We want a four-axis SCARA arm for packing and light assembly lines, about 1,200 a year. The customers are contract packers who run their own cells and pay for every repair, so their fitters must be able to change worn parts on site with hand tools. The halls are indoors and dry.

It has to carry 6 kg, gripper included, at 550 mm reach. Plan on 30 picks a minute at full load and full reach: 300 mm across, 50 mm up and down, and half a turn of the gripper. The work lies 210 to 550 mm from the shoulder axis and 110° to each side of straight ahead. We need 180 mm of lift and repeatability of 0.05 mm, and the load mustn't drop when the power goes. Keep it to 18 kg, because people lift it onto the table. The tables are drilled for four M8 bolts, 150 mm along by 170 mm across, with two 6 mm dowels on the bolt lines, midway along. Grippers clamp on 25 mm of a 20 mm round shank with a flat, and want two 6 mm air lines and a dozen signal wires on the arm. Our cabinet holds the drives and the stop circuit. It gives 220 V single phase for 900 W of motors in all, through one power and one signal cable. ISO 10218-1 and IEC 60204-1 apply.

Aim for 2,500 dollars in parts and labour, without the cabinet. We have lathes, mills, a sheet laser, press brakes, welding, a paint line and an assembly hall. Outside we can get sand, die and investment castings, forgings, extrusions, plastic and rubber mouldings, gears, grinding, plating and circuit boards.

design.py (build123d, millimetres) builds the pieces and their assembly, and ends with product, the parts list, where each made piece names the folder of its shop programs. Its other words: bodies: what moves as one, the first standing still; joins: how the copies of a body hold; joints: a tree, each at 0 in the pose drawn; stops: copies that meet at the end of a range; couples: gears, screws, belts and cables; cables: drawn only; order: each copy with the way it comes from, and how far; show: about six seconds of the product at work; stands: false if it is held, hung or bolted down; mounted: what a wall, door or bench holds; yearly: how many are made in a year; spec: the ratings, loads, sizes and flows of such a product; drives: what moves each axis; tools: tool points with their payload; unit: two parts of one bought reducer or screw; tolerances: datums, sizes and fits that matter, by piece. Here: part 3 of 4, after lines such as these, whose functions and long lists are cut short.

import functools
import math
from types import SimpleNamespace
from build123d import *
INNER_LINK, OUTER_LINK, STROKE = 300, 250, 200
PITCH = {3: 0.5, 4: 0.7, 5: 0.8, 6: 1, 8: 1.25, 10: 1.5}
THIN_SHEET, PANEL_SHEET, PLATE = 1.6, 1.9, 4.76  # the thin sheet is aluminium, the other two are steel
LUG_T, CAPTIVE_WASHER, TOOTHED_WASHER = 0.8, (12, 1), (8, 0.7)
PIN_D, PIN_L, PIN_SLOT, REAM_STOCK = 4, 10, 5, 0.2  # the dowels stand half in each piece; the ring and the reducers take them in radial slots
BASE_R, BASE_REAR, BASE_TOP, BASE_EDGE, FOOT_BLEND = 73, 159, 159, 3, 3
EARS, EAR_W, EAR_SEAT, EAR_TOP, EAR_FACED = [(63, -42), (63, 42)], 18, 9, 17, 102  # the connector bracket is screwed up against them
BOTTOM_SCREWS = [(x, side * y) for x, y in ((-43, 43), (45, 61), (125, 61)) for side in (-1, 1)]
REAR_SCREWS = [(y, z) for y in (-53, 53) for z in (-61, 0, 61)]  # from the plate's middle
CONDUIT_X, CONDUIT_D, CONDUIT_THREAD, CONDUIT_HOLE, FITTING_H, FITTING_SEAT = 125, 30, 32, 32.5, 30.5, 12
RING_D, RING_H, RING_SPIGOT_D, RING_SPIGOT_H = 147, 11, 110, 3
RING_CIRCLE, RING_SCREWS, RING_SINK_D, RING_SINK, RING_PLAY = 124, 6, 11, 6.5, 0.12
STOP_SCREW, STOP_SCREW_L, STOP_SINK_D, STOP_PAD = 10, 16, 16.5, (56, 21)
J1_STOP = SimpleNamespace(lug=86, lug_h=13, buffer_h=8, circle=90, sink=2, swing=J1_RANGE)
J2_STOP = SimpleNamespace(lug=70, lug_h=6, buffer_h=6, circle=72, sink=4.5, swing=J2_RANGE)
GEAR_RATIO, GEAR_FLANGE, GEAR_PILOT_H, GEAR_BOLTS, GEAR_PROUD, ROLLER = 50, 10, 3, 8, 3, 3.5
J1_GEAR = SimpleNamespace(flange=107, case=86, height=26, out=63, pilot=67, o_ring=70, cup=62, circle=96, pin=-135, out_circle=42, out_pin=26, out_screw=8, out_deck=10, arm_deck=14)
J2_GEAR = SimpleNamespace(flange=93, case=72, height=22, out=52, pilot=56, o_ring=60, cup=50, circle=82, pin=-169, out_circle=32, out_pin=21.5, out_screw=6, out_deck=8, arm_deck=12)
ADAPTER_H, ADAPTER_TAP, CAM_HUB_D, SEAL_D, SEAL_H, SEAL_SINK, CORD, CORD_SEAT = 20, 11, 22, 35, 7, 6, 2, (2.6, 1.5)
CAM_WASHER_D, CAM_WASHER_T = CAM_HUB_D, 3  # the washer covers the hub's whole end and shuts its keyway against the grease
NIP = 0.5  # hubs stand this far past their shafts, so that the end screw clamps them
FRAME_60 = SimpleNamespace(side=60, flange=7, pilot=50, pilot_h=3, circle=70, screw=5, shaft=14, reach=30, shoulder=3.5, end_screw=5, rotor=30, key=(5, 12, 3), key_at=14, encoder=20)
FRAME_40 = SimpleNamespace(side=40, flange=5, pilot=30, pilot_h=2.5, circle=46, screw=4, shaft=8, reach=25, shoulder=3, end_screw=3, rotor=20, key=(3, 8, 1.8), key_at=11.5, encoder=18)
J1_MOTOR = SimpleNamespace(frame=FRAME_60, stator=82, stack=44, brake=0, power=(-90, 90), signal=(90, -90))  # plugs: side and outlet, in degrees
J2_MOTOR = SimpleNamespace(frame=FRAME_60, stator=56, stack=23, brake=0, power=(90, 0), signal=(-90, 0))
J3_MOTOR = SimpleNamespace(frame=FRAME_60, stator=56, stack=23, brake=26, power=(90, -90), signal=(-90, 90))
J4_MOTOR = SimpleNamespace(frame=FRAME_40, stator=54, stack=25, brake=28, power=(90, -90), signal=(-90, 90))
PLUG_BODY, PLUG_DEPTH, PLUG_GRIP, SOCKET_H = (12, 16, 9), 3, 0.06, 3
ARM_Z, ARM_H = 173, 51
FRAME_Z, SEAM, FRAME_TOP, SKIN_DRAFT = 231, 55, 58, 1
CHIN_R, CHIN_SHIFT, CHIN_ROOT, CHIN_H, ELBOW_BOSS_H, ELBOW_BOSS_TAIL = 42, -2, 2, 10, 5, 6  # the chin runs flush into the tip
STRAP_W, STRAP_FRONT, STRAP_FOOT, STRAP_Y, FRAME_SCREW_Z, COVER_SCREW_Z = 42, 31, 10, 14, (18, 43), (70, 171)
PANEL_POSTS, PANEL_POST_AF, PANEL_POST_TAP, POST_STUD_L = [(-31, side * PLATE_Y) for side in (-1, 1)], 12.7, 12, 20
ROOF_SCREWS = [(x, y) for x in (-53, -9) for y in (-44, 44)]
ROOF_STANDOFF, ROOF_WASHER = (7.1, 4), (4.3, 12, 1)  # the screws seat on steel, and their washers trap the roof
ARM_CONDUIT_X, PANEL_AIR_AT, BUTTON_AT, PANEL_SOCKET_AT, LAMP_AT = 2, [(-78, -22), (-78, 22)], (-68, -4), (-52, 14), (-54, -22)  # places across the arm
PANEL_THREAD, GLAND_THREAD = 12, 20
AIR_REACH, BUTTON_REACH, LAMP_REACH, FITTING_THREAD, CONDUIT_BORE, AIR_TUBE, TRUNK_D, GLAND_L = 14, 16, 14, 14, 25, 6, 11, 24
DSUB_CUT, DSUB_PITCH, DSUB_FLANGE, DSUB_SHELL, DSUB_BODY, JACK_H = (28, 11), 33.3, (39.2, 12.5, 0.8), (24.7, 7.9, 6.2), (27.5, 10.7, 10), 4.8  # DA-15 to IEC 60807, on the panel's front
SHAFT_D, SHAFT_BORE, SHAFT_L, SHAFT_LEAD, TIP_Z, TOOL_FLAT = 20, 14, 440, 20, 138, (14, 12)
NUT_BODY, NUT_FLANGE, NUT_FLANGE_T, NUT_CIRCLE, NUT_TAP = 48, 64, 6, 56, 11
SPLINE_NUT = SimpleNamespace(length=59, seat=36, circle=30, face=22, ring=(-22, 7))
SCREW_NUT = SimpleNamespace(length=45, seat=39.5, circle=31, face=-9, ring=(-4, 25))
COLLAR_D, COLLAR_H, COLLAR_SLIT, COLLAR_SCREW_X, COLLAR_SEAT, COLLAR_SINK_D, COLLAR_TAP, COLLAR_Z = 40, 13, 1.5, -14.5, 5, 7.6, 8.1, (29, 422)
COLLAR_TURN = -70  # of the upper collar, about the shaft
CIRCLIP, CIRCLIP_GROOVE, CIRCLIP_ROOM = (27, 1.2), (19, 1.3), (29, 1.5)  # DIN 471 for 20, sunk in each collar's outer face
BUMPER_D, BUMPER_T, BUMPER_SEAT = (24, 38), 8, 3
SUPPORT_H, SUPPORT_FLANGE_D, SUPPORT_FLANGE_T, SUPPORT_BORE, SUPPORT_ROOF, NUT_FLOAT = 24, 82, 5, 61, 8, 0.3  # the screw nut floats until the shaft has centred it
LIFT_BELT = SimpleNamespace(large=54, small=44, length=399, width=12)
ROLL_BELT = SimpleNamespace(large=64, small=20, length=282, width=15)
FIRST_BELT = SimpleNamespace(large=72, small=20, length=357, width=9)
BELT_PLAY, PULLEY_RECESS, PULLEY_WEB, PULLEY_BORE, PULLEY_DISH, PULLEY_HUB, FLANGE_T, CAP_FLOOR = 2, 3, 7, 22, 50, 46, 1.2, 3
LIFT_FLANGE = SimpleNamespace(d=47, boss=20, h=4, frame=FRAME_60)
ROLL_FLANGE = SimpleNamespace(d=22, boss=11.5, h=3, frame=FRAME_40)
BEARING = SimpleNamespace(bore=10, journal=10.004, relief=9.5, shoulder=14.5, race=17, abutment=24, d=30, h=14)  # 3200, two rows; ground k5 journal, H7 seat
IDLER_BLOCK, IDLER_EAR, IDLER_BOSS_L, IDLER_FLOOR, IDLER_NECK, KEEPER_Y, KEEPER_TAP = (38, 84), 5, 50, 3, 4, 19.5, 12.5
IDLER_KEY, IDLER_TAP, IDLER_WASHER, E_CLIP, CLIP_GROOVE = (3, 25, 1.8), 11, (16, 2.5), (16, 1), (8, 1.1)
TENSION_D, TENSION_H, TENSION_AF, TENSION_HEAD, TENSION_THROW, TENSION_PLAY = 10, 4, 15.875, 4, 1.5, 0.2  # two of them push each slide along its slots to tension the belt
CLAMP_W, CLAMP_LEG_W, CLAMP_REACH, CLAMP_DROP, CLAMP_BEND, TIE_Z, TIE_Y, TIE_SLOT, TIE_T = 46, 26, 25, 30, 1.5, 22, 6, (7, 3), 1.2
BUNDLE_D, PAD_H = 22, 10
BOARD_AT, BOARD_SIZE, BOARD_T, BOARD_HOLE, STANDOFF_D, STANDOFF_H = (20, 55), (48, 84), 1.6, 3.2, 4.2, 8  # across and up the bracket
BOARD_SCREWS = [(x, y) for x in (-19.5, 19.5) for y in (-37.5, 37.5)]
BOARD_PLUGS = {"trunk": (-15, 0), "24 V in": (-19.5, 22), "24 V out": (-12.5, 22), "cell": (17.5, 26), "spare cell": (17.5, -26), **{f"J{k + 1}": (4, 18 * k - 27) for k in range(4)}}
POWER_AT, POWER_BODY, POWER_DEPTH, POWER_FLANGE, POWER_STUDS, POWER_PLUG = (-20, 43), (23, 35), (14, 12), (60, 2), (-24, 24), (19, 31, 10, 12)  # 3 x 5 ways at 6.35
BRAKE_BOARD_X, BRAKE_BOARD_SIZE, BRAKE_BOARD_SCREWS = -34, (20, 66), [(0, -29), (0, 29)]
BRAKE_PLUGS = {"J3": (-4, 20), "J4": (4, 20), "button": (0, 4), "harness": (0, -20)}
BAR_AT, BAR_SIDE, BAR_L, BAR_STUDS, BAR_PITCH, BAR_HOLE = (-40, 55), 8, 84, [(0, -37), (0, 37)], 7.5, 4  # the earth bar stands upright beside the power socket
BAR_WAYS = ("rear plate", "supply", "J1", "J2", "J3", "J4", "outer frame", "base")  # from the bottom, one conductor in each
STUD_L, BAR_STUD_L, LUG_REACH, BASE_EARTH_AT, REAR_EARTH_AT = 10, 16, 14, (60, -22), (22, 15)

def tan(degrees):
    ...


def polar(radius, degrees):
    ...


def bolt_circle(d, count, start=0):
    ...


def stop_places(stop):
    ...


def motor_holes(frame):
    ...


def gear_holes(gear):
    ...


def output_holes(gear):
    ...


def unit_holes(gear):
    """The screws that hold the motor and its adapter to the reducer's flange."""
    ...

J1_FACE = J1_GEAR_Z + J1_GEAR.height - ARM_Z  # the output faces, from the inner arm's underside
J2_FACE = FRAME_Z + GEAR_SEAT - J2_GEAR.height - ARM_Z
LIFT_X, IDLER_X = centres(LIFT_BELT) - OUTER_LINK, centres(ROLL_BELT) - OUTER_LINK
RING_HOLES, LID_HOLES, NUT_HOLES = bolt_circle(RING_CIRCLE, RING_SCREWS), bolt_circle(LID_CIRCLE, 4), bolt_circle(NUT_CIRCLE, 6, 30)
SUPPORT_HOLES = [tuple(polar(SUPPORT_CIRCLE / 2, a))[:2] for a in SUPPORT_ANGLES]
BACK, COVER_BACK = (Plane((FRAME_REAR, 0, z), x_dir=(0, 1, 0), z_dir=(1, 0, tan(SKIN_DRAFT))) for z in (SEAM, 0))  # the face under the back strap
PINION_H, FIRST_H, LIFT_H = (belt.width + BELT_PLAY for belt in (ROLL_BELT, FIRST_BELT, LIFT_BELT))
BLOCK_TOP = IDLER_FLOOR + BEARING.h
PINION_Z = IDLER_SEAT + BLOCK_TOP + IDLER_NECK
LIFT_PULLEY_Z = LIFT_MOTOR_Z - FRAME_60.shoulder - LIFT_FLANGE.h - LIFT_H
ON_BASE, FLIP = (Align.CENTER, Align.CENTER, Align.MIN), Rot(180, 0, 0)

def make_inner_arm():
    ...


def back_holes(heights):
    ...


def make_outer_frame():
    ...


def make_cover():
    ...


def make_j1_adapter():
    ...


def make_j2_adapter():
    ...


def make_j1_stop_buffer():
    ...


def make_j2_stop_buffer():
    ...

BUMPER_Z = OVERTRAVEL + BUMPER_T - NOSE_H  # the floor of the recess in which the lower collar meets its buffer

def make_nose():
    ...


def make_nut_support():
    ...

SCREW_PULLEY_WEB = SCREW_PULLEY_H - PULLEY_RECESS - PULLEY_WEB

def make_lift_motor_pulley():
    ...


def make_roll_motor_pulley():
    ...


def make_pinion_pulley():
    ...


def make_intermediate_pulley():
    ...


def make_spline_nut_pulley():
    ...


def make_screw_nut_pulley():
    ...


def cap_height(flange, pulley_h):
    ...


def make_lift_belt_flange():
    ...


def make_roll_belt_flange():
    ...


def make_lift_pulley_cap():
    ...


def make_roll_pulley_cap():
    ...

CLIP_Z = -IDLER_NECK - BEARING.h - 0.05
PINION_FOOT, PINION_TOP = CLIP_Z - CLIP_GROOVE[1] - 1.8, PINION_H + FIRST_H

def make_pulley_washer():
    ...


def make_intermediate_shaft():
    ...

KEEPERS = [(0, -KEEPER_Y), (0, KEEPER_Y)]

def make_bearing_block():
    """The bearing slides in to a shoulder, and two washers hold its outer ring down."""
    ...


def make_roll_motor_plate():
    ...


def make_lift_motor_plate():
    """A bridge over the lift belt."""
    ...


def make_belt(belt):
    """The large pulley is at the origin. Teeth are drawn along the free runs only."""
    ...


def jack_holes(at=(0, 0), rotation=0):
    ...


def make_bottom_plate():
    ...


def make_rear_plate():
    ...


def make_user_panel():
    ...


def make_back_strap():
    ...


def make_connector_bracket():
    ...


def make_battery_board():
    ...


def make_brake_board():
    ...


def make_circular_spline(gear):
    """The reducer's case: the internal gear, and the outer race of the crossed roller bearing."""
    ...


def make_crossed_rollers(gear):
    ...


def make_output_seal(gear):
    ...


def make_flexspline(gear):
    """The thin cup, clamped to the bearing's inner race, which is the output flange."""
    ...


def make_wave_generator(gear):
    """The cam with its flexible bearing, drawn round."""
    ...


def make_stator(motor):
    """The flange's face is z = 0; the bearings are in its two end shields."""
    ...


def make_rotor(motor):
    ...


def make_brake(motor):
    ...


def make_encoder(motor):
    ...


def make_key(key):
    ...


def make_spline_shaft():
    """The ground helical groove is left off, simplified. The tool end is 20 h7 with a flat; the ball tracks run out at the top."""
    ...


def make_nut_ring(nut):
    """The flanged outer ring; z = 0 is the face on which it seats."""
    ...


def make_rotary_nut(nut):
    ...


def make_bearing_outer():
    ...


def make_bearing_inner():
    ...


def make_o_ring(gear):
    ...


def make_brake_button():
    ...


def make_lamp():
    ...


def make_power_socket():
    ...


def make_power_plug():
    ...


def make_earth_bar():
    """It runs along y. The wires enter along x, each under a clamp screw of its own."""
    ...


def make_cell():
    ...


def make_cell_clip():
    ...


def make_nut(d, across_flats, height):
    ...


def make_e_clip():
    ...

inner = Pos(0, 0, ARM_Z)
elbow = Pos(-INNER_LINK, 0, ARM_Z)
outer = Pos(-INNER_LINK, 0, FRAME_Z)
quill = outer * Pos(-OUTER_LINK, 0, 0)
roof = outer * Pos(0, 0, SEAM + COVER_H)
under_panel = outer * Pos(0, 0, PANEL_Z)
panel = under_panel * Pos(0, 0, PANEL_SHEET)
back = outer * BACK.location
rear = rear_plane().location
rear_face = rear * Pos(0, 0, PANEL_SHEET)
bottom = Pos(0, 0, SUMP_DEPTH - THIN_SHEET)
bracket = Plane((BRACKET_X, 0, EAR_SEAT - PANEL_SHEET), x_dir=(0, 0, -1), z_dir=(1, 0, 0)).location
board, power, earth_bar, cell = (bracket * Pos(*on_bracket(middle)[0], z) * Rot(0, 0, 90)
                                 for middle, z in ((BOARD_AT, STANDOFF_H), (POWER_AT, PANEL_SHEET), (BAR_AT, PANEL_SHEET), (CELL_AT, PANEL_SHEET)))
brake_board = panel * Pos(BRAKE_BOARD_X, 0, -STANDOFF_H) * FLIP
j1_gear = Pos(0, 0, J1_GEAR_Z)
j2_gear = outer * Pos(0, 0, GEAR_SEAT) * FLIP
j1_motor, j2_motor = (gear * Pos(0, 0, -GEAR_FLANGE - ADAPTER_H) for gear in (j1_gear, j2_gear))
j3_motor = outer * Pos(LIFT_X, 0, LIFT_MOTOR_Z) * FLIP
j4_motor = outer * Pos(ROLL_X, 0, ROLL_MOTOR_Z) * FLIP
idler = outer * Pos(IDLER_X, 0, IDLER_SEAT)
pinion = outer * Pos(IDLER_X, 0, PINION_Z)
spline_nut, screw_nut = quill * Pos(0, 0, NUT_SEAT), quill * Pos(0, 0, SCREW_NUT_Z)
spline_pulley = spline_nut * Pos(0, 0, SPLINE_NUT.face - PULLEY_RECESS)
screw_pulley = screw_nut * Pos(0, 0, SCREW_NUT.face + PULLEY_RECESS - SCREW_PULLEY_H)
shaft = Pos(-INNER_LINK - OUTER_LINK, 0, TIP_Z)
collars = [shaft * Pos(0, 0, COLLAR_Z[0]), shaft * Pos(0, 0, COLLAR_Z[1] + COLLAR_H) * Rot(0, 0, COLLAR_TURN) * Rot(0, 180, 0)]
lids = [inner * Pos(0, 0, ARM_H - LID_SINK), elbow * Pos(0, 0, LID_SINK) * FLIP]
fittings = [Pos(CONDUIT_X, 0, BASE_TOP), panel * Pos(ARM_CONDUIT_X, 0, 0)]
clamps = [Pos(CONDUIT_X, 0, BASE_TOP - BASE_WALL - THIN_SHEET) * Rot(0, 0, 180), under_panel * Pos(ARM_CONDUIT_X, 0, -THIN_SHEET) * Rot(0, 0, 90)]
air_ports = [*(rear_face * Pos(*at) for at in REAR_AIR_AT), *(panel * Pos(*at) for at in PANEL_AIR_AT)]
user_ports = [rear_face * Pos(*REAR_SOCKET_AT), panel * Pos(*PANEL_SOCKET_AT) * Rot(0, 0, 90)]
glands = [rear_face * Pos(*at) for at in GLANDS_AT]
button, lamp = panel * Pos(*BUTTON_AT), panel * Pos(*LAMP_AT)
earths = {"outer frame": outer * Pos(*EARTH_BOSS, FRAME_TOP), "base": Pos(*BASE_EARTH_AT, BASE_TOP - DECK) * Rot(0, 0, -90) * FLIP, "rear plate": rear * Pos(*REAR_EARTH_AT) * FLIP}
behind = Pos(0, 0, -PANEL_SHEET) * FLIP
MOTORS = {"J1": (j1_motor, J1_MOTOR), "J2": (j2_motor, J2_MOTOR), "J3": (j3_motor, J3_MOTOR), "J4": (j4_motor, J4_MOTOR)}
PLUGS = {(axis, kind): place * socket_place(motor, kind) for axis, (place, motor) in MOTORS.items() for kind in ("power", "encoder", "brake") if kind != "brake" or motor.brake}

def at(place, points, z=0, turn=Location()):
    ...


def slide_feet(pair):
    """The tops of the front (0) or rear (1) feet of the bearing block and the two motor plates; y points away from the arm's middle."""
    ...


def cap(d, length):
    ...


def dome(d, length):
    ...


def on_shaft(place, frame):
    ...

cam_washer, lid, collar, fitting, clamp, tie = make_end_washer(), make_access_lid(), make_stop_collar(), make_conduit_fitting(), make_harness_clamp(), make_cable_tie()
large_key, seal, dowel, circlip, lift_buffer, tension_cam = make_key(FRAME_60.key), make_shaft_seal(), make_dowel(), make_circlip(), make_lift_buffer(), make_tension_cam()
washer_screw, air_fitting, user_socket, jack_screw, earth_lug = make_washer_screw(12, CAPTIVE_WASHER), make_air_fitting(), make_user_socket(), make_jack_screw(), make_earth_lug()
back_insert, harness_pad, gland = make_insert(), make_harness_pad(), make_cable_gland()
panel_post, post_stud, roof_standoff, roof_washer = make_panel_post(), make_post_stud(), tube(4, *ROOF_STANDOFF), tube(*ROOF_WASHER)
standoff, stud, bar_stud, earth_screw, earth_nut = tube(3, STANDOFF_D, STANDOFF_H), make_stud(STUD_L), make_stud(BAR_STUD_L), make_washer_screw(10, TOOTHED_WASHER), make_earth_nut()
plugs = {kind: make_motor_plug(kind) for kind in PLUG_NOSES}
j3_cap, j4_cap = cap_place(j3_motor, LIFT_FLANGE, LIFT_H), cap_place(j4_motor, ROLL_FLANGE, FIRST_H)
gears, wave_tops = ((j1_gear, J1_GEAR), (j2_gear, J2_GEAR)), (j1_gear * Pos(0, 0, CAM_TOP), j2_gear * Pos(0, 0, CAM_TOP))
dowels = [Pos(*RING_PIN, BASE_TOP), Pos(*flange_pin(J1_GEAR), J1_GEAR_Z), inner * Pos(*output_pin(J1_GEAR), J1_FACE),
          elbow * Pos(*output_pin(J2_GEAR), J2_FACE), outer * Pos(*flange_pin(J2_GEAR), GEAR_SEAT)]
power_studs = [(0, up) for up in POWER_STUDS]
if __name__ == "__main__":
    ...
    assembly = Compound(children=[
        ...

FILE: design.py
        *[p * cap(6, 16) for p in at(Location(), RING_HOLES, BASE_TOP + RING_H - RING_SINK)],  # Ring screw, thread lock
        *[p * cap(STOP_SCREW, STOP_SCREW_L) for p in at(Location(), stop_places(J1_STOP), BASE_TOP - J1_STOP.sink)],  # J1 stop screw, class 12.9
        inner * Pos(-J1_STOP.lug, 0, J1_STOP.buffer_h - J1_STOP.lug_h) * FLIP * make_j1_stop_buffer(),  # J1 stop buffer-1
        *[place * Pos(0, 0, -PIN_L / 2) * dowel for place in dowels],  # Dowel
        j1_gear * make_circular_spline(J1_GEAR),  # J1 circular spline-1
        j1_gear * make_crossed_rollers(J1_GEAR),  # J1 crossed roller bearing-1
        j1_gear * make_output_seal(J1_GEAR),  # J1 output seal-1
        j1_gear * make_flexspline(J1_GEAR),  # J1 flexspline-1
        j1_gear * make_wave_generator(J1_GEAR),  # J1 wave generator-1

        j1_gear * Pos(0, 0, -GEAR_FLANGE - CORD_SEAT[1] / 2) * make_o_ring(J1_GEAR),  # J1 O-ring-1
        j1_motor * make_j1_adapter(),  # J1 adapter-1
        j1_motor * make_stator(J1_MOTOR),  # J1 motor stator-1
        j1_motor * make_rotor(J1_MOTOR),  # J1 motor rotor-1
        j1_motor * make_encoder(J1_MOTOR),  # J1 encoder-1
        *[p * cap(5, 20) for place, gear in gears for p in at(place, gear_holes(gear), -GEAR_FLANGE, FLIP)],  # Reducer screw
        *[p * cap(5, 25) for place, gear in gears for p in at(place, unit_holes(gear), -GEAR_FLANGE - ADAPTER_H, FLIP)],  # Motor unit screw
        *[p * cap(5, 16) for place in (j1_motor, j2_motor) for p in at(place, motor_holes(FRAME_60), -FRAME_60.flange, FLIP)],  # Adapter screw
        *[place * Pos(0, 0, ADAPTER_H - SEAL_SINK - SEAL_H) * seal for place in (j1_motor, j2_motor)],  # Shaft seal
        *[on_shaft(place, FRAME_60) * large_key for place in (j1_motor, j2_motor, j3_motor)],  # Large key
        *[place * cam_washer for place in wave_tops],  # End washer
        *[place * Pos(0, 0, CAM_WASHER_T) * cap(5, 12) for place in wave_tops],  # End screw, thread lock
        inner * make_inner_arm(),  # Inner arm-1
        *[p * cap(8, 25) for p in at(inner, output_holes(J1_GEAR), J1_FACE + J1_GEAR.arm_deck)],  # J1 output screw
        *[p * cap(6, 20) for p in at(elbow, output_holes(J2_GEAR), J2_FACE - J2_GEAR.arm_deck, FLIP)],  # J2 output screw
        *[place * lid for place in lids],  # Access lid
        *[p * dome(3, 6) for place in lids for p in at(place, LID_HOLES, THIN_SHEET)],  # Lid screw, thread lock
        *[p * cap(STOP_SCREW, STOP_SCREW_L) for p in at(elbow, stop_places(J2_STOP), ARM_H - J2_STOP.sink)],  # J2 stop screw, class 12.9
        outer * Pos(-J2_STOP.lug, 0, 0) * FLIP * make_j2_stop_buffer(),  # J2 stop buffer-1
        outer * make_outer_frame(),  # Outer frame-1
        j2_gear * make_circular_spline(J2_GEAR),  # J2 circular spline-1
        j2_gear * make_crossed_rollers(J2_GEAR),  # J2 crossed roller bearing-1
        j2_gear * make_output_seal(J2_GEAR),  # J2 output seal-1
        j2_gear * make_flexspline(J2_GEAR),  # J2 flexspline-1
        j2_gear * make_wave_generator(J2_GEAR),  # J2 wave generator-1
        j2_gear * Pos(0, 0, -GEAR_FLANGE - CORD_SEAT[1] / 2) * make_o_ring(J2_GEAR),  # J2 O-ring-1
        j2_motor * make_j2_adapter(),  # J2 adapter-1
        j2_motor * make_stator(J2_MOTOR),  # J2 motor stator-1
        j2_motor * make_rotor(J2_MOTOR),  # J2 motor rotor-1
        j2_motor * make_encoder(J2_MOTOR),  # J2 encoder-1
        shaft * make_spline_shaft(),  # Screw spline shaft-1
        *[place * collar for place in collars],  # Stop collar
        *[place * Pos(COLLAR_SCREW_X, -COLLAR_SEAT, COLLAR_H / 2) * Rot(90, 0, 0) * cap(4, 12) for place in collars],  # Collar screw, thread lock
        *[place * Pos(0, 0, CIRCLIP_ROOM[1] - CIRCLIP[1]) * circlip for place in collars],  # Circlip
        quill * Pos(0, 0, -CHIN_H) * make_nose(),  # Nose-1
        spline_nut * make_nut_ring(SPLINE_NUT),  # Spline nut bearing-1
        spline_nut * make_rotary_nut(SPLINE_NUT),  # Spline nut-1
        *[p * cap(4, 35) for p in at(spline_nut, NUT_HOLES, NUT_FLANGE_T)],  # Nose screw
        spline_pulley * make_spline_nut_pulley(),  # Spline nut pulley-1
        quill * Pos(0, 0, FRAME_TOP) * make_nut_support(),  # Nut support-1
        *[p * cap(4, 12) for p in at(quill, SUPPORT_HOLES, FRAME_TOP + SUPPORT_FLANGE_T)],  # Support screw
        screw_nut * make_nut_ring(SCREW_NUT),  # Screw nut bearing-1
        screw_nut * make_rotary_nut(SCREW_NUT),  # Ball screw nut-1
        *[place * lift_buffer for place in (screw_nut * Pos(0, 0, SCREW_NUT.face + SCREW_NUT.length), quill * Pos(0, 0, BUMPER_Z - BUMPER_T - CHIN_H))],  # Lift buffer
        *[p * cap(4, 14) for p in at(screw_nut, NUT_HOLES, NUT_FLANGE_T)],  # Nut flange screw
        screw_pulley * make_screw_nut_pulley(),  # Screw nut pulley-1
        *[p * cap(4, 16) for p in at(spline_pulley, bolt_circle(SPLINE_NUT.circle, 4), PULLEY_RECESS + PULLEY_WEB) + at(screw_pulley, bolt_circle(SCREW_NUT.circle, 4), SCREW_PULLEY_WEB, FLIP)],  # Pulley screw, thread lock
        idler * make_bearing_block(),  # Bearing block-1
        idler * Pos(0, 0, IDLER_FLOOR) * make_bearing_outer(),  # Bearing outer ring-1
        idler * Pos(0, 0, IDLER_FLOOR) * make_bearing_inner(),  # Bearing inner ring-1
        *[p * washer_screw for p in at(idler, KEEPERS, BLOCK_TOP)],  # Bearing keeper screw
        pinion * make_intermediate_shaft(),  # Intermediate shaft-1
        pinion * Pos(0, 0, CLIP_Z - E_CLIP[1]) * make_e_clip(),  # E-clip-1
        pinion * Pos(BEARING.bore / 2 - IDLER_KEY[2], 0, PINION_TOP / 2) * make_key(IDLER_KEY),  # Long key-1
        pinion * make_pinion_pulley(),  # Pinion pulley-1
        pinion * Pos(0, 0, PINION_H) * make_intermediate_pulley(),  # Intermediate pulley-1
        pinion * Pos(0, 0, PINION_TOP + NIP) * make_pulley_washer(),  # Pulley washer-1
        pinion * Pos(0, 0, PINION_TOP + NIP + IDLER_WASHER[1]) * cap(4, 12),  # Intermediate screw, thread lock-1
        *[place * washer_screw for place in slide_feet(0)],  # Slide screw
        *[place * Pos(0, -TENSION_THROW) * tension_cam for place in slide_feet(1)],  # Tension cam
        *[place * Pos(0, 0, TENSION_HEAD) * cap(4, 16) for place in slide_feet(1)],  # Cam screw
        j4_motor * Pos(0, 0, FRAME_40.shoulder) * make_roll_belt_flange(),  # Roll belt flange-1
        on_shaft(j4_motor, FRAME_40) * make_key(FRAME_40.key),  # Small key-1
        quill * Pos(0, 0, PINION_Z + BELT_PLAY / 2) * make_belt(ROLL_BELT),  # Second roll belt-1
        pinion * Pos(0, 0, PINION_H + BELT_PLAY * 0.75) * make_belt(FIRST_BELT),  # First roll belt-1
        quill * Pos(0, 0, LIFT_PULLEY_Z + BELT_PLAY / 2) * make_belt(LIFT_BELT),  # Lift belt-1
        j4_motor * make_roll_motor_plate(),  # Roll motor plate-1
        j4_motor * make_stator(J4_MOTOR),  # J4 motor stator-1
        j4_motor * make_rotor(J4_MOTOR),  # J4 motor rotor-1
        j4_motor * make_brake(J4_MOTOR),  # J4 brake-1
        j4_motor * make_encoder(J4_MOTOR),  # J4 encoder-1
        *[p * cap(4, 10) for p in at(j4_motor, motor_holes(FRAME_40), -FRAME_40.flange, FLIP)],  # Roll motor screw
        j4_cap * Pos(0, 0, -FIRST_H) * make_roll_motor_pulley(),  # Roll motor pulley-1
        j4_cap * make_roll_pulley_cap(),  # Roll pulley cap-1
        j4_cap * Pos(0, 0, cap_height(ROLL_FLANGE, FIRST_H)) * cap(3, 10),  # Roll cap screw, thread lock-1
        outer * Pos(LIFT_X, 0, FRAME_TOP) * make_lift_motor_plate(),  # Lift motor plate-1
        j3_motor * make_stator(J3_MOTOR),  # J3 motor stator-1
        j3_motor * make_rotor(J3_MOTOR),  # J3 motor rotor-1
        j3_motor * make_brake(J3_MOTOR),  # J3 brake-1
        j3_motor * make_encoder(J3_MOTOR),  # J3 encoder-1
        *[p * cap(5, 14) for p in at(j3_motor, motor_holes(FRAME_60), -FRAME_60.flange, FLIP)],  # Lift motor screw
        j3_motor * Pos(0, 0, FRAME_60.shoulder) * make_lift_belt_flange(),  # Lift belt flange-1
        j3_cap * Pos(0, 0, -LIFT_H) * make_lift_motor_pulley(),  # Lift motor pulley-1
        j3_cap * make_lift_pulley_cap(),  # Lift pulley cap-1
        j3_cap * Pos(0, 0, cap_height(LIFT_FLANGE, LIFT_H)) * cap(5, 12),  # Lift cap screw, thread lock-1
        *[PLUGS[axis, "power"] * plugs["power"] for axis in MOTORS],  # Motor plug
        *[PLUGS[axis, "encoder"] * plugs["encoder"] for axis in MOTORS],  # Encoder plug
        *[PLUGS[axis, "brake"] * plugs["brake"] for axis in ("J3", "J4")],  # Brake plug
        outer * Pos(0, 0, SEAM) * make_cover(),  # Cover-1
        *[p * back_insert for p in at(back, back_holes(COVER_SCREW_Z))],  # Back insert
        roof * make_back_strap(),  # Back strap-1
        *[p * dome(4, 8) for p in at(back, back_holes(FRAME_SCREW_Z), THIN_SHEET)],  # Strap screw, thread lock
        *[p * dome(4, 6) for p in at(back, back_holes(COVER_SCREW_Z), THIN_SHEET)],  # Cover screw
        *[p * post_stud for p in at(outer, PANEL_POSTS, FRAME_TOP + POST_STUD_L / 2)],  # Post stud, thread lock
        *[p * panel_post for p in at(outer, PANEL_POSTS, FRAME_TOP)],  # Panel post
        under_panel * make_user_panel(),  # User panel-1
        *[p * dome(5, 10) for p in at(panel, PANEL_POSTS)],  # Panel screw, thread lock
        *[p * roof_standoff for p in at(under_panel, ROOF_SCREWS)],  # Roof standoff
        *[p * roof_washer for p in at(under_panel, ROOF_SCREWS, ROOF_STANDOFF[1])],  # Roof washer
        *[p * dome(4, 5) for p in at(under_panel, ROOF_SCREWS, ROOF_STANDOFF[1] + ROOF_WASHER[2])],  # Roof screw, locking patch
        *[place * fitting for place in fittings],  # Conduit fitting
        *[place * clamp for place in clamps],  # Harness clamp
        *[place * FLIP * make_nut(CONDUIT_THREAD, 41, 6) for place in clamps],  # Conduit locknut
        *[place * Pos(BUNDLE_D / 2, 0, -CLAMP_BEND - TIE_Z) * harness_pad for place in clamps],  # Harness pad
        *[place * Pos(0, 0, -CLAMP_BEND - TIE_Z) * tie for place in clamps],  # Cable tie
        *[place * air_fitting for place in air_ports],  # Air fitting
        *[place * behind * make_nut(PANEL_THREAD, 15, 3) for place in (*air_ports, button, lamp)],  # Panel nut
        button * make_brake_button(),  # Brake release button-1
        lamp * make_lamp(),  # Lamp-1
        *[place * user_socket for place in user_ports],  # User socket
        *[p * jack_screw for place in user_ports for p in at(place, jack_holes(), DSUB_FLANGE[2])],  # Jack screw
        rear * make_rear_plate(),  # Rear plate-1
        *[p * dome(4, 10) for p in at(rear_face, REAR_SCREWS)],  # Rear plate screw, thread lock
        *[place * gland for place in glands],  # Cable gland
        *[place * behind * make_nut(GLAND_THREAD, 24, 5) for place in glands],  # Gland locknut
        cell * make_cell_clip(),  # Cell clip-1
        cell * make_cell(),  # Backup cell-1
        bottom * make_bottom_plate(),  # Bottom plate-1
        *[p * dome(4, 8) for p in at(bottom, BOTTOM_SCREWS, 0, FLIP)],  # Bottom plate screw, thread lock
        bracket * make_connector_bracket(),  # Connector bracket-1
        *[p * dome(4, 10) for p in at(Location(), EARS, EAR_SEAT - PANEL_SHEET, FLIP)],  # Bracket screw, thread lock
        *[p * standoff for p in at(board, BOARD_SCREWS, -STANDOFF_H) + at(brake_board, BRAKE_BOARD_SCREWS, -STANDOFF_H)],  # Standoff
        board * make_battery_board(),  # Battery board-1
        brake_board * make_brake_board(),  # Brake board-1
        *[p * dome(3, 6) for p in at(board, BOARD_SCREWS, BOARD_T) + at(brake_board, BRAKE_BOARD_SCREWS, BOARD_T)],  # Board screw, thread lock
        *[p * stud for p in at(rear_face, [REAR_EARTH_AT], 0, FLIP) + at(power, power_studs, -PANEL_SHEET)],  # Stud
        power * make_power_socket(),  # Power socket-1
        power * Pos(0, 0, POWER_DEPTH[1]) * make_power_plug(),  # Power plug-1
        *[p * make_nut(4, 7, 3.2) for p in at(power, power_studs, POWER_FLANGE[1])],  # Stud nut
        earth_bar * make_earth_bar(),  # Earth bar-1
        *[p * bar_stud for p in at(earth_bar, BAR_STUDS, -PANEL_SHEET)],  # Earth bar stud
        *[place * earth_lug for place in earths.values()],  # Earth lug
        *[p * earth_nut for p in at(earth_bar, BAR_STUDS, BAR_SIDE) + [earths["rear plate"] * Pos(0, 0, LUG_T)]],  # Earth nut
        *[earths[name] * Pos(0, 0, LUG_T) * earth_screw for name in ("outer frame", "base")],  # Earth screw
    ])


# ---------------------------------------------------------------- product

def copies(name, first, last=None):
    """Copies 1 to first, or first to last."""
    return [f"{name}-{k}" for k in (range(first, last + 1) if last else range(1, first + 1))]


def made(folder, material, finish):
    return {"folder": folder, "material": material, "finish": finish}


def bought(name, finish, material, grams, *threads):
    return {"bought": name, "finish": finish, "material": material, "grams": grams, **({"threads": list(threads)} if threads else {})}


def thread(male, d, z0, z1, x=0, y=0, pitch=None):
    return {"male": male, "d": d, "pitch": pitch or PITCH[d], "from": [x, y, z0], "to": [x, y, z1]}


def reducer_pieces(axis, gear, size, grams):
    name = f"strain wave reducer, size {size}, ratio {GEAR_RATIO}, with crossed roller output bearing"
    output = [thread(False, gear.out_screw, gear.height, gear.height - gear.out_deck - 1.5, x, y) for x, y in output_holes(gear)]
    flange = [thread(False, 5, 0, -GEAR_FLANGE, x, y) for x, y in unit_holes(gear)]
    return {f"{axis} circular spline": bought(name, "blackened steel", "alloy steel 42CrMo4", grams[0], *flange),
            f"{axis} crossed roller bearing": bought(name, "steel", "bearing steel 100Cr6", grams[1]),
            f"{axis} output seal": bought(name, "black rubber", "rubber NBR", 5),
            f"{axis} flexspline": bought(name, "steel", "alloy steel 42CrMo4", grams[2], *output),
            f"{axis} wave generator": bought(name, "steel", "bearing steel 100Cr6", grams[3]),
            f"{axis} O-ring": {"bought": f"ORING {gear.o_ring}x{CORD}", "material": "rubber NBR"}}


def motor_pieces(axis, rating, grams, holds=None):
    motor = MOTORS[axis][1]
    frame = motor.frame
    name = f"AC servo motor 220 V {rating}, 3000 rpm, {frame.side} mm flange, 23 bit multi-turn absolute encoder" + f", spring-applied brake 24 V {holds} N m" * bool(motor.brake)
    return {f"{axis} motor stator": bought(name, "black paint", "aluminium A380", grams[0]),
            f"{axis} motor rotor": bought(name, "steel", "steel C45", grams[1], thread(False, frame.end_screw, frame.reach, frame.reach - 2.4 * frame.end_screw)),
            f"{axis} encoder": bought(name, "dark grey plastic", "PBT-GF30", grams[2]),
            **({f"{axis} brake": bought(name, "blackened steel", "steel C45", grams[3])} if motor.brake else {})}


def nut_threads(nut):
    return [thread(False, 4, nut.face, nut.face - math.copysign(NUT_TAP, nut.face), x, y) for x, y in bolt_circle(nut.circle, 4)]


def toothed_belt(belt):
    return bought(f"toothed belt GT3, 3 mm pitch, {belt.length} long, {belt.width} wide, glass cord", "black rubber", "rubber CR", round(belt.length * belt.width * 0.0027))


WHITE, ALLOY, SHEET, CAST = "white paint", "aluminium 6061-T6", "aluminium 5052-H32", "aluminium A356"  # the castings are heat treated to T6 before milling, which their plans leave out
SCREW_SPLINE = f"rotary ball screw spline, {SHAFT_D} mm hollow shaft, lead {SHAFT_LEAD}, both nuts with support bearings"
TWO_ROW_BEARING = f"double-row angular contact ball bearing 3200-ZZ C2, {BEARING.bore}x{BEARING.d}x{BEARING.h}"
POWER_CONNECTOR = "keyed and latched 15-way connector, 600 V 12 A, earth first"
pieces = {
    "Base": made("base", CAST, WHITE),
    "Inner arm": made("inner_arm", CAST, WHITE),
    "Outer frame": made("outer_frame", CAST, WHITE),
    "Cover": made("cover", "PC-ABS V0", "white plastic"),
    "Shoulder ring": made("shoulder_ring", ALLOY, "aluminium"),
    "J1 adapter": made("j1_adapter", ALLOY, "aluminium"),
    "J2 adapter": made("j2_adapter", ALLOY, "aluminium"),
    "End washer": made("end_washer", "free-cutting steel 11SMnPb30", "blackened steel"),
    "J1 stop buffer": made("j1_stop_buffer", "TPU", "white plastic"),
    "J2 stop buffer": made("j2_stop_buffer", "TPU", "white plastic"),
    "Lift buffer": made("lift_buffer", "TPU", "grey plastic"),
    "Access lid": made("access_lid", SHEET, WHITE),
    "Nose": made("nose", ALLOY, "black anodised"),
    "Stop collar": made("stop_collar", "steel C45", "blackened steel"),
    "Nut support": made("nut_support", ALLOY, "aluminium"),
    "Spline nut pulley": made("spline_nut_pulley", ALLOY, "aluminium"),
    "Screw nut pulley": made("screw_nut_pulley", ALLOY, "aluminium"),
    "Intermediate pulley": made("intermediate_pulley", ALLOY, "aluminium"),
    "Lift motor pulley": made("lift_motor_pulley", ALLOY, "aluminium"),
    "Roll motor pulley": made("roll_motor_pulley", ALLOY, "aluminium"),
    "Pinion pulley": made("pinion_pulley", ALLOY, "aluminium"),
    "Pulley washer": made("pulley_washer", "free-cutting steel 11SMnPb30", "blackened steel"),
    "Intermediate shaft": made("intermediate_shaft", "steel C45", "steel"),
    "Bearing block": made("bearing_block", ALLOY, "aluminium"),
    "Panel post": made("panel_post", ALLOY, "aluminium"),
    "Lift belt flange": made("lift_belt_flange", ALLOY, "aluminium"),
    "Roll belt flange": made("roll_belt_flange", "free-cutting steel 11SMnPb30", "blackened steel"),
    "Lift pulley cap": made("lift_pulley_cap", ALLOY, "aluminium"),
    "Roll pulley cap": made("roll_pulley_cap", ALLOY, "aluminium"),
    "Lift motor plate": made("lift_motor_plate", ALLOY, "aluminium"),
    "Roll motor plate": made("roll_motor_plate", "mild steel S235", "zinc steel"),
    "Tension cam": made("tension_cam", "free-cutting steel 11SMnPb30", "zinc steel"),
    "User panel": made("user_panel", "steel DC01", WHITE),
    "Rear plate": made("rear_plate", "steel DC01", WHITE),
    "Bottom plate": made("bottom_plate", SHEET, "aluminium"),
    "Harness clamp": made("harness_clamp", SHEET, "aluminium"),
    "Connector bracket": made("connector_bracket", "galvanised steel DX51D", "zinc steel"),
    "Battery board": made("battery_board", "FR4", "green"),
    "Brake board": made("brake_board", "FR4", "green"),
    "Back strap": made("back_strap", SHEET, WHITE),
    "Harness pad": made("harness_pad", "TPU", "grey plastic"),
    **reducer_pieces("J1", J1_GEAR, 25, (760, 55, 450, 200)),
    **reducer_pieces("J2", J2_GEAR, 20, (520, 40, 280, 130)),
    **motor_pieces("J1", "400 W 1.27 N m", (790, 300, 60)),
    **motor_pieces("J2", "200 W 0.64 N m", (530, 200, 60)),
    **motor_pieces("J3", "200 W 0.64 N m", (530, 215, 60, 350), 1.5),
    **motor_pieces("J4", "100 W 0.32 N m", (310, 100, 40, 170), 0.32),
    "Screw spline shaft": bought(SCREW_SPLINE, "chrome", "bearing steel 100Cr6", 520),
    "Spline nut": bought(SCREW_SPLINE, "steel", "bearing steel 100Cr6", 220, *nut_threads(SPLINE_NUT)),
    "Spline nut bearing": bought(SCREW_SPLINE, "steel", "bearing steel 100Cr6", 140),
    "Ball screw nut": bought(SCREW_SPLINE, "steel", "bearing steel 100Cr6", 200, *nut_threads(SCREW_NUT)),
    "Screw nut bearing": bought(SCREW_SPLINE, "steel", "bearing steel 100Cr6", 130),
    "Lift belt": toothed_belt(LIFT_BELT),
    "First roll belt": toothed_belt(FIRST_BELT),
    "Second roll belt": toothed_belt(ROLL_BELT),
    "Bearing outer ring": bought(TWO_ROW_BEARING, "steel", "bearing steel 100Cr6", 36),
    "Bearing inner ring": bought(TWO_ROW_BEARING, "steel", "bearing steel 100Cr6", 15),
    "Shaft seal": bought(f"radial shaft seal {CAM_HUB_D}x{SEAL_D}x{SEAL_H} NBR", "black rubber", "rubber NBR", 6),
    "Large key": bought("parallel key DIN 6885 A 5x5x12", "steel", "steel C45", 2),
    "Small key": bought("parallel key DIN 6885 A 3x3x8", "steel", "steel C45", 0.5),
    "Long key": bought("parallel key DIN 6885 A 3x3x25", "steel", "steel C45", 1.7),
    "Circlip": {**bought("circlip DIN 471 20x1.2", "blackened steel", "spring steel", 1.3), "flexible": True},
    **{name: bought("socket cap screw M4x12 with captive large washer, DIN 6900", "blackened steel", "alloy steel 42CrMo4", 2.7, thread(True, 4, 0, CAPTIVE_WASHER[1] - 12))
       for name in ("Slide screw", "Bearing keeper screw")},
    "Motor plug": bought("keyed right-angle servo power plug, 3 poles and earth, 250 V 10 A", "black plastic", "PBT-GF30 V0", 6),
    "Encoder plug": bought("keyed right-angle servo encoder plug, 7 poles, 30 V 1 A", "dark grey plastic", "PBT-GF30 V0", 6),
    "Brake plug": bought("keyed right-angle servo brake plug, 2 poles, 50 V 2 A", "light grey plastic", "PBT-GF30 V0", 6),
    "Conduit fitting": bought("swivel fitting M32x1.5 for corrugated conduit", "black plastic", "PA6", 36, thread(True, CONDUIT_THREAD, 0, -FITTING_THREAD, pitch=1.5)),
    "Conduit locknut": bought("locknut M32x1.5", "black plastic", "PA6", 5, thread(False, CONDUIT_THREAD, 0, 6, pitch=1.5)),
    "Cable gland": bought("cable gland M20x1.5", "light grey plastic", "PA6", 12, thread(True, GLAND_THREAD, 0, -10, pitch=1.5)),
    "Gland locknut": bought("EMC locknut M20x1.5 with contact springs for the cable's screen", "nickel", "brass C360", 8, thread(False, GLAND_THREAD, 0, 5, pitch=1.5)),
    "Air fitting": bought("push-in bulkhead union M12x1 for 6 mm tube", "nickel", "brass C360", 16, thread(True, PANEL_THREAD, 0, -AIR_REACH, pitch=1)),
    "Panel nut": bought("panel nut M12x1", "nickel", "brass C360", 2, thread(False, PANEL_THREAD, 0, 3, pitch=1)),
    "Brake release button": bought("momentary push button 24 V 2 A, M12x1", "nickel", "brass C360", 10, thread(True, PANEL_THREAD, 0, -BUTTON_REACH, pitch=1)),
    "Lamp": bought("LED panel lamp 24 V 20 mA, M12x1", "nickel", "brass C360", 8, thread(True, PANEL_THREAD, 0, -LAMP_REACH, pitch=1)),
    "User socket": bought("D-sub socket DA-15, 3 A", "nickel", "steel DC01", 10),
    "Jack screw": bought("D-sub jack screw M3", "nickel", "brass C360", 1, thread(True, 3, 0, -5)),
    "Power socket": bought(f"panel socket of a {POWER_CONNECTOR}", "white plastic", "PA6 V0", 22),
    "Power plug": bought(f"cable plug of a {POWER_CONNECTOR}", "white plastic", "PA6 V0", 16),
    "Earth lug": bought("ring terminal M4, 1.5 mm2", "tin", "copper", 1),
    "Earth bar": bought(f"earth bar {BAR_SIDE} x {BAR_SIDE}, {len(BAR_WAYS)} ways with clamp screws, each for one ferruled wire of 0.5 to 6 mm2", "brass", "brass C360", 42),
    "Earth screw": bought("socket cap screw M4x10 with captive toothed lock washer, DIN 6900", "zinc steel", "alloy steel 42CrMo4", 1.9, thread(True, 4, 0, TOOTHED_WASHER[1] - 10)),
    "Earth nut": bought("hexagon nut M4 with captive toothed lock washer", "zinc steel", "cold-heading steel C10C", 0.9, thread(False, 4, 0, TOOTHED_WASHER[1] + 3.2)),
    "Backup cell": bought("lithium cell ER14505 3.6 V 2.4 Ah with lead and keyed plug", "purple plastic", "stainless steel 304", 19),
    "Cell clip": bought("self-adhesive nylon clip for 14 mm", "white plastic", "PA6", 2),
    "Roof washer": bought("large washer ISO 7093 M4", "stainless steel", "stainless steel 304", 0.8),
    "Collar screw, thread lock": {"bought": "ISO4762 M4x12", "finish": "zinc steel"},
    **{f"J{k} stop screw, class 12.9": {"bought": f"ISO4762 M{STOP_SCREW}x{STOP_SCREW_L}", "finish": "zinc steel"} for k in (1, 2)},
    "Cable tie": bought("cable tie 4.8 x 160", "black plastic", "PA6", 1),
    **{name: {"bought": size, "finish": "stainless steel"} for name, size in {
        "Lid screw, thread lock": "ISO7380 M3x6",
        "Strap screw, thread lock": "ISO7380 M4x8", "Panel screw, thread lock": "ISO7380 M5x10", "Roof screw, locking patch": "ISO7380 M4x5", "Cover screw": "ISO7380 M4x6",
        "Rear plate screw, thread lock": "ISO7380 M4x10", "Bracket screw, thread lock": "ISO7380 M4x10", "Bottom plate screw, thread lock": "ISO7380 M4x8"}.items()},
    **{name: {"bought": size, "finish": "blackened steel"} for name, size in {
        "Ring screw, thread lock": "ISO4762 M6x16", "Reducer screw": "ISO4762 M5x20", "Motor unit screw": "ISO4762 M5x25", "Adapter screw": "ISO4762 M5x16", "End screw, thread lock": "ISO4762 M5x12",
        "J1 output screw": "ISO4762 M8x25", "J2 output screw": "ISO4762 M6x20", "Nose screw": "ISO4762 M4x35", "Support screw": "ISO4762 M4x12",
        "Nut flange screw": "ISO4762 M4x14", "Pulley screw, thread lock": "ISO4762 M4x16", "Intermediate screw, thread lock": "ISO4762 M4x12", "Roll motor screw": "ISO4762 M4x10",
        "Roll cap screw, thread lock": "ISO4762 M3x10", "Cam screw": "ISO4762 M4x16", "Lift motor screw": "ISO4762 M5x14", "Lift cap screw, thread lock": "ISO4762 M5x12"}.items()},
    **{name: {"bought": size} for name, size in {
        "Dowel": f"ISO2338 {PIN_D}x{PIN_L}", "E-clip": "DIN6799 8", "Roof standoff": "STANDOFF M4x4", "Post stud, thread lock": "ISO4026 M5x20", "Back insert": "INSERT M4x4", "Standoff": "STANDOFF M3x8",
        "Board screw, thread lock": "ISO7380 M3x6", "Stud": f"STUD M4x{STUD_L}", "Earth bar stud": f"STUD M4x{BAR_STUD_L}", "Stud nut": "ISO4032 M4"}.items()},
}

UP, DOWN, AFT, FORE = [0, 0, 1], [0, 0, -1], [1, 0, 0], [-1, 0, 0]

OUT_BACK = list(BACK.z_dir)


def put(names, way=None, travel=40):
    return {"put": [names] if isinstance(names, str) else names, **({"from": way, "travel": travel} if way else {})}


def motor_unit(axis):
    return [f"{axis} {part}-1" for part in ("motor stator", "motor rotor", "encoder", *["brake"] * bool(MOTORS[axis][1].brake))]


def reducer_drive(k, ahead, behind):
    """The reducer of J1 or J2 on its seat, then its motor with adapter and wave generator as one unit; ahead is the way that the motor's shaft points."""
    axis = f"J{k}"
    unit = [put(f"{axis} adapter-1"), put(f"Shaft seal-{k}", ahead, 20),
            {"group": f"{axis} motor", "steps": [put(motor_unit(axis)), put(f"Large key-{k}", AFT, 10)]}, put(f"@{axis} motor", behind, 40),
            put(copies("Adapter screw", 4 * k - 3, 4 * k), behind, 120), put(f"{axis} wave generator-1", ahead, 35), put(f"End washer-{k}", ahead, 10), put(f"End screw, thread lock-{k}", ahead, 20),
            put(f"{axis} O-ring-1", ahead, 25)]
    return [put([f"{axis} {part}-1" for part in ("circular spline", "crossed roller bearing", "output seal", "flexspline")], behind, 80), put(copies("Reducer screw", 8 * k - 7, 8 * k), behind, 70),
            {"group": f"{axis} motor unit", "steps": unit}, put(f"@{axis} motor unit", behind, 70), put(copies("Motor unit screw", 4 * k - 3, 4 * k), behind, 130)]


def panel_fittings(k, outward, inward):
    return [put(copies("Air fitting", 2 * k - 1, 2 * k), outward, 20), put(copies("Panel nut", 2 * k - 1, 2 * k), inward, 20),
            put(f"User socket-{k}", outward, 20), put(copies("Jack screw", 2 * k - 1, 2 * k), outward, 15)]


def slide(k):
    """Two screws hold a slide loosely; its cams are turned until a sonic meter shows the belt's tension, and all four screws are tightened."""
    return [put(copies(name, 2 * k - 1, 2 * k), UP, 130) for name in ("Slide screw", "Tension cam", "Cam screw")]


def conduit_end(k, path):
    return [put(f"Conduit fitting-{k}", UP, 20), *({"put": [f"{name}-{k}"], "path": path} for name in ("Harness clamp", "Conduit locknut", "Harness pad")), {"put": [f"Cable tie-{k}"], "in_place": "tied"}]


# Each belt is dropped over a pulley that has no flange, with its slide slack. Tension a span: lift 120 N, first roll belt 50 N, second 165 N
# The outer arm's plugs are the ends of the leads, and go in when the harness is laid; here they come with their motors
order = [
    put("Base-1"), *conduit_end(1, [[0, 0, -40], [0, -8, 0], [90, 0, 0]]), put("Dowel-1", UP, 15),
    {"group": "J1 drive", "steps": [put("Shoulder ring-1"), put("Dowel-2", DOWN, 15), *reducer_drive(1, UP, DOWN)]},
    put("@J1 drive", UP, 170), put(copies("Ring screw, thread lock", 6), UP, 35), put(copies("J1 stop screw, class 12.9", 2), UP, 30),
    {"group": "inner arm", "steps": [put("Inner arm-1"), put("Dowel-3", DOWN, 30), put("Dowel-4", UP, 15), put("J1 stop buffer-1", DOWN, 15), put(copies("J2 stop screw, class 12.9", 2), UP, 30)]},
    put("@inner arm", UP, 40), put(copies("J1 output screw", 8), UP, 60), put("Access lid-1", UP, 10), put(copies("Lid screw, thread lock", 4), UP, 15),
    {"group": "outer arm", "steps": [
        put("Outer frame-1"), put("J2 stop buffer-1", DOWN, 15), put("Dowel-5", UP, 60), *reducer_drive(2, DOWN, UP),
        {"group": "nose", "steps": [put("Nose-1"), put("Lift buffer-2", DOWN, 15)]},
        put(["Spline nut bearing-1", "Spline nut-1"], UP, 95), put("@nose", DOWN, 35), put(copies("Nose screw", 6), UP, 120),
        put("Spline nut pulley-1", UP, 100), put(copies("Pulley screw, thread lock", 4), UP, 100),
        # The bearing is pressed on by its inner ring, and then slides into the block
        {"group": "intermediate", "steps": [
            {"group": "intermediate shaft", "steps": [
                put("Intermediate shaft-1"), put(["Bearing outer ring-1", "Bearing inner ring-1"], DOWN, 20), put("E-clip-1", FORE, 30), put("Long key-1", AFT, 20), put("Pinion pulley-1", UP, 30)]},
            put("Bearing block-1"), put("@intermediate shaft", UP, 25), put(copies("Bearing keeper screw", 2), UP, 50)]},
        put("@intermediate", UP, 120), put("Second roll belt-1", UP, 120), *slide(1),
        put("Intermediate pulley-1", UP, 85), put("Pulley washer-1", UP, 75), put("Intermediate screw, thread lock-1", UP, 80),
        {"group": "roll motor", "steps": [
            put("Roll motor plate-1"), put(motor_unit("J4"), UP, 35), put(copies("Roll motor screw", 4), UP, 115), put("Roll belt flange-1", DOWN, 30), put("Small key-1", AFT, 30),
            put("Roll motor pulley-1", DOWN, 25), put("First roll belt-1", DOWN, 25), put("Roll pulley cap-1", DOWN, 15), put("Roll cap screw, thread lock-1", DOWN, 15),
            put(["Motor plug-4", "Brake plug-2"], [0, -1, 0], 40), put("Encoder plug-4", [0, 1, 0], 40)]},
        put("@roll motor", UP, 100), *slide(2),
        {"group": "lift motor", "steps": [
            put("Lift motor plate-1"), put(motor_unit("J3"), UP, 40), put(copies("Lift motor screw", 4), UP, 115), put("Lift belt flange-1", DOWN, 35), put("Large key-3", AFT, 35),
            put("Lift motor pulley-1", DOWN, 30), put("Lift belt-1", DOWN, 30), put("Lift pulley cap-1", DOWN, 20), put("Lift cap screw, thread lock-1", DOWN, 20),
            put(["Motor plug-3", "Brake plug-1"], [0, -1, 0], 30), put("Encoder plug-3", [0, 1, 0], 30)]},
        put("@lift motor", UP, 130),
        {"group": "screw nut", "steps": [
            put("Nut support-1"), put(["Screw nut bearing-1", "Ball screw nut-1"], UP, 20), put(copies("Nut flange screw", 6), UP, 50), put("Lift buffer-1", UP, 10),
            put("Screw nut pulley-1", DOWN, 35), put(copies("Pulley screw, thread lock", 5, 8), DOWN, 45)]},
        put("@screw nut", UP, 130), put(copies("Support screw", 4), UP, 90),
        # The shaft comes from below, where its tracks run out, and pushes out the arbors that keep the nuts' balls in.
        # It is run through its stroke to centre the screw nut; only then are that nut's flange screws tightened and the lift belt tensioned
        put("Screw spline shaft-1", DOWN, 400), *slide(3),
        put("Stop collar-1", DOWN, 50), put("Stop collar-2", UP, 25), put("Circlip-1", DOWN, 40), put("Circlip-2", UP, 15),
        put("Collar screw, thread lock-1", [0, -1, 0], 80), put("Collar screw, thread lock-2", list(polar(1, COLLAR_TURN - 90)), 40),
        put("Motor plug-2", [0, -1, 0], 45), put("Encoder plug-2", [0, 1, 0], 45), put("Earth lug-1", UP, 130), put("Earth screw-1", UP, 135)]},
    put("@outer arm", UP, 120), put(copies("J2 output screw", 8), DOWN, 60), put("Access lid-2", DOWN, 10), put(copies("Lid screw, thread lock", 5, 8), DOWN, 15),
    put(copies("Post stud, thread lock", 2), UP, 25), put(copies("Panel post", 2), UP, 150),
    {"group": "user panel", "steps": [
        put("User panel-1"), put(copies("Roof standoff", 4), DOWN, 10), put(copies("Standoff", 5, 6), UP, 15), put("Brake release button-1", UP, 25), put("Panel nut-5", DOWN, 25),
        put("Lamp-1", UP, 25), put("Panel nut-6", DOWN, 25), *panel_fittings(2, UP, DOWN), *conduit_end(2, [[0, 0, -45]]),
        put("Brake board-1", DOWN, 40), put(copies("Board screw, thread lock", 5, 6), DOWN, 40)]},
    put("@user panel", UP, 60), put(copies("Panel screw, thread lock", 2), UP, 20),
    # The cover goes on over the conduit, whose other end is led into the base after it
    {"group": "cover", "steps": [put("Cover-1"), put(copies("Back insert", 4), OUT_BACK, 10)]}, put("@cover", UP, 310),
    put(copies("Roof washer", 4), UP, 15), put(copies("Roof screw, locking patch", 4), UP, 20),
    put("Back strap-1", AFT, 30), put(copies("Strap screw, thread lock", 4), OUT_BACK, 15), put(copies("Cover screw", 4), OUT_BACK, 15),
    {"put": ["Earth lug-2"], "path": [[0, 0, -20], [0, 15, 0], [0, 0, -140]]}, put("Earth screw-2", DOWN, 160),
    {"group": "connector bracket", "steps": [
        put("Connector bracket-1"), put(copies("Standoff", 4) + copies("Stud", 2, 3) + copies("Earth bar stud", 2), FORE, 20), put("Earth bar-1", AFT, 20), put(copies("Earth nut", 2), AFT, 20),
        put("Battery board-1", AFT, 20), put(copies("Board screw, thread lock", 4), AFT, 20), put("Power socket-1", AFT, 30), put(copies("Stud nut", 2), AFT, 25),
        put("Cell clip-1", AFT, 15), put("Backup cell-1", [0, 1, 0], 45)]},
    put("@connector bracket", DOWN, 135), put(copies("Bracket screw, thread lock", 2), DOWN, 25),
    # The base is wired with the bracket in place and both plates off. Through the hatch, the motor leads' contacts click into the back of the power socket and J1 is plugged in;
    # through the rear opening, the earth wires go into their bar and the signal leads onto the board. The bottom plate carries nothing, and closes the hatch afterwards
    *({"put": [name], "path": [[0, side * 2 * PLUG_DEPTH, 0], [0, 0, -80]]} for name, side in (("Motor plug-1", -1), ("Encoder plug-1", 1))),
    put("Bottom plate-1", DOWN, 15), put(copies("Bottom plate screw, thread lock", 6), DOWN, 15),
    # The robot cables are plugged in through the rear opening. The rear plate hangs on them 120 behind the base while its own leads are joined;
    # it then slides up along them, its leads fall into their loops, and the glands are tightened. It comes off the same way to change the cell
    put("Power plug-1", AFT, 90),
    {"group": "rear plate", "steps": [
        put("Rear plate-1"), put("Stud-1", AFT, 15), put("Earth lug-3", FORE, 15), put("Earth nut-3", FORE, 15),
        *panel_fittings(1, AFT, FORE), put(copies("Cable gland", 2), AFT, 15), put(copies("Gland locknut", 2), FORE, 15)]},
    put("@rear plate", AFT, 25), put(copies("Rear plate screw, thread lock", 6), AFT, 15),
]

# The conduit's middle line: body, x, z and the way it runs, in degrees from +x
ARCH = [("base", CONDUIT_X, BASE_TOP + FITTING_H, 90), ("base", 103, 354, 104), ("base", 37, 523, 122), ("inner arm", -131, 626, 180),
        ("inner arm", -272, 561, 236), ("outer arm", ARM_CONDUIT_X - INNER_LINK, panel.position.Z + FITTING_H, 270)]
TAIL_L, STRIPPED = 20, 18  # the signal cable's jacket ends this far inside the rear plate's face, and each motor lead's this far from the power socket
BUNDLE_R, TIE_DROP = (BUNDLE_D - AIR_TUBE) / 2, 63  # the leads lie round the conduit's middle, and leave their ties this far below its fittings' mouths


def arch(angle=0, radius=0, past=0):
    """A lead's way through the conduit, at an angle from the inside of the arch."""
    offset, last = polar(radius, angle), ARCH[-1]
    rows = [(*ARCH[0][:2], ARCH[0][2] - past, 90), *ARCH, (*last[:2], last[2] - past, 270)]
    return [[body, [x + polar(offset.X, way + 90).X, offset.Y, z + polar(offset.X, way + 90).Y], [polar(1, way).X, 0, polar(1, way).Y]] for body, x, z, way in rows]


def port(body, place, point, way):
    """A point and a direction of a placed piece."""
    start, end = ((place * Pos(*p)).position for p in (point, Vector(point) + Vector(way)))
    return [body, list(start), list(end - start)]


def plug_end(axis, kind):
    return port("base" if axis == "J1" else "outer arm", PLUGS[axis, kind], (0, PLUG_BODY[1] / 2, PLUG_BODY[2] / 2), (0, -1, 0))


def pole(across, up, way=UP):
    """A contact at the back of the power socket."""
    return port("base", power, (6.35 * across, 6.35 * up, -POWER_DEPTH[0]), way)


def header(name, way=UP):
    return port("base", board, (*BOARD_PLUGS[name], BOARD_T), way)


def brake_header(name, way=UP):
    return port("outer arm", brake_board, (*BRAKE_PLUGS[name], BOARD_T), way)


def via(x, y, z, way):
    return port("outer arm", outer, (x, y, z), way)


def cable(d, finish, *points):
    return {"d": d, "finish": finish, "through": list(points)}


def harness(d, finish, angle, start, *end, radius=BUNDLE_R):
    return cable(d, finish, *start, *arch(angle, radius, TIE_DROP), *end)


def lug_end(name, way=DOWN):
    return port("outer arm" if name == "outer frame" else "base", earths[name], (LUG_REACH - 3, 0, 4), way)


def bar_way(name, way=AFT):
    return port("base", earth_bar, (0, BAR_PITCH * (BAR_WAYS.index(name) - (len(BAR_WAYS) - 1) / 2), BAR_SIDE / 2), way)


def laid(d, start, lead_out, turns, lead_in, end):
    """A lead's way in the base: straight out of its start, round the turns and straight into its end, with bends of 3.5 diameters' radius."""
    first, last = Vector(start[1]), Vector(end[1])
    points = [first, first + Vector(start[2]).normalized() * lead_out, *map(Vector, turns), last - Vector(end[2]).normalized() * lead_in, last]
    runs, radius, through = [(b - a).normalized() for a, b in zip(points, points[1:])], 3.5 * d, []
    for corner, into, out in zip(points[1:], runs, runs[1:]):
        reach = radius * tan(into.get_angle(out) / 2)
        crown = corner + (out - into).normalized() * (math.hypot(reach, radius) - radius)
        through += [(corner - into * reach, into), (crown, (into + out).normalized()), (corner + out * reach, out)]
    return [start, *(["base", list(point), list(way)] for point, way in through), end]


def base_lead(d, finish, *way):
    return cable(d, finish, *laid(d, *way))


def arm_lead(d, finish, angle, way, *end, radius=BUNDLE_R):
    """A lead that is laid through the base up to its place in the harness's tie."""
    return harness(d, finish, angle, laid(d, *way, arch(angle, radius, TIE_DROP)[0])[:-1], *end, radius=radius)


def signal_pairs(x, y):
    """The way through the signal cable's gland, which grips its jacket."""
    return [port("base", glands[1], (x, y, z), DOWN) for z in (GLAND_L - 2, -TAIL_L)]


def over_bracket(across):
    """A motor's lead from the power socket up to the harness."""
    start = pole(across, 2, DOWN)
    x, y = start[1][0] - STRIPPED, start[1][1]
    return start, STRIPPED, [(x, y, 113), (84, y, 113)], 23 + 2 * (1 - across)


def round_bracket(name, start, lead_out):
    """An earth wire from the bracket's front, round its edge and into its own way of the bar."""
    end = bar_way(name)
    return start, lead_out, [(62, BAR_AT[0] - 16, end[1][2])], 16, end


def earth_core(axis, across):
    """It leaves its motor's lead where the jacket is stripped."""
    x, y, z = pole(across, 2)[1]
    return base_lead(2, EARTH, *round_bracket(axis, ["base", [x - STRIPPED, y, z + STRIPPED], [-0.8, 0, -0.6]], 14))


def air_tube(k, side):
    way = port("base", air_ports[k], (0, 0, 2 - AIR_REACH), DOWN), 22, [(127, side * 52, 104), (131, side * 52, 62)], 64
    return arm_lead(AIR_TUBE, "blue plastic", side * 156, way, via(-24, side * 9, 146, (-1, side * 0.4, 0)), via(-58, side * 22, 164, (-1, side * 0.1, 0.25)),
                    port("outer arm", air_ports[2 + k], (0, 0, 2 - AIR_REACH), UP))


POWER, SIGNAL, EARTH = "orange rubber", "grey rubber", "#9bb820 plastic"
J1_STRIP = ["base", list(Vector(pole(-1, 0)[1]) - (STRIPPED, 3, 0)), [-1, -0.3, 0]]

# Rails. All come from the controller's cabinet, which holds the mains fuse, the inverters' current limits and the fuses of the 24 V and 5 V rails.
# The power cable and the signal cable each have a gland of their own, whose locknut takes the screen to the earthed rear plate, and end in keyed plugs on the connector bracket.
# Power cable, 13 x 0.75 mm2, screened, to the 15-way power socket:
#   Four inverter outputs from 220 V single phase, on a screened 4 x 0.5 mm2 to each motor's power plug:
#   J1 400 W (2.8 A, 10 A peak), J2 and J3 200 W (1.6 A, 5.7 A peak), J4 100 W (1.1 A, 3.9 A peak).
#   Protective earth from the socket to the earth bar, which takes one conductor in each way (IEC 60204-1): the earth cores of the four motor leads,
#   and 1.5 mm2 to a lug of its own, under a toothed washer, on the base, the rear plate and the outer frame. The user panel takes it through its posts, the bottom plate through its bare seat.
# Signal cable, eight screened pairs, to two plugs on the battery board; nothing in it is over 24 V:
#   5 V 0.5 A and four RS-485 pairs; the board feeds each encoder through its own screened cable.
#   24 V 1 A that no stop cuts, the controller's brake output, the lamp's output (20 mA, on with the drives) and two returns, on through the harness to the brake board.
#   There the brake output or the release button, each behind a diode, frees the brakes of J3 (0.3 A) and J4 (0.25 A), so the shaft can be moved with the stop pressed.
# 3.6 V 0.1 mA from the backup cell to the battery board, and through 100 ohms and a diode to the four encoders.
# Fifteen user wires (24 V 1 A) and two air tubes join the two panels. Behind the rear plate they and its earth wire hang in service loops, the earth wire in the longest.
# The stop button is on the pendant and the cabinet. On its two channels the drives brake the axes, and then the inverters and the brake output are cut (stop category 1).
# Without power, relays in the cabinet short the windings of all four motors through resistors, so that J1 and J2 don't coast.
cables = [
    cable(CONDUIT_D, "black plastic", *arch(past=FITTING_H - FITTING_SEAT - 1)),  # corrugated polyamide that turns in both fittings; drawn smooth
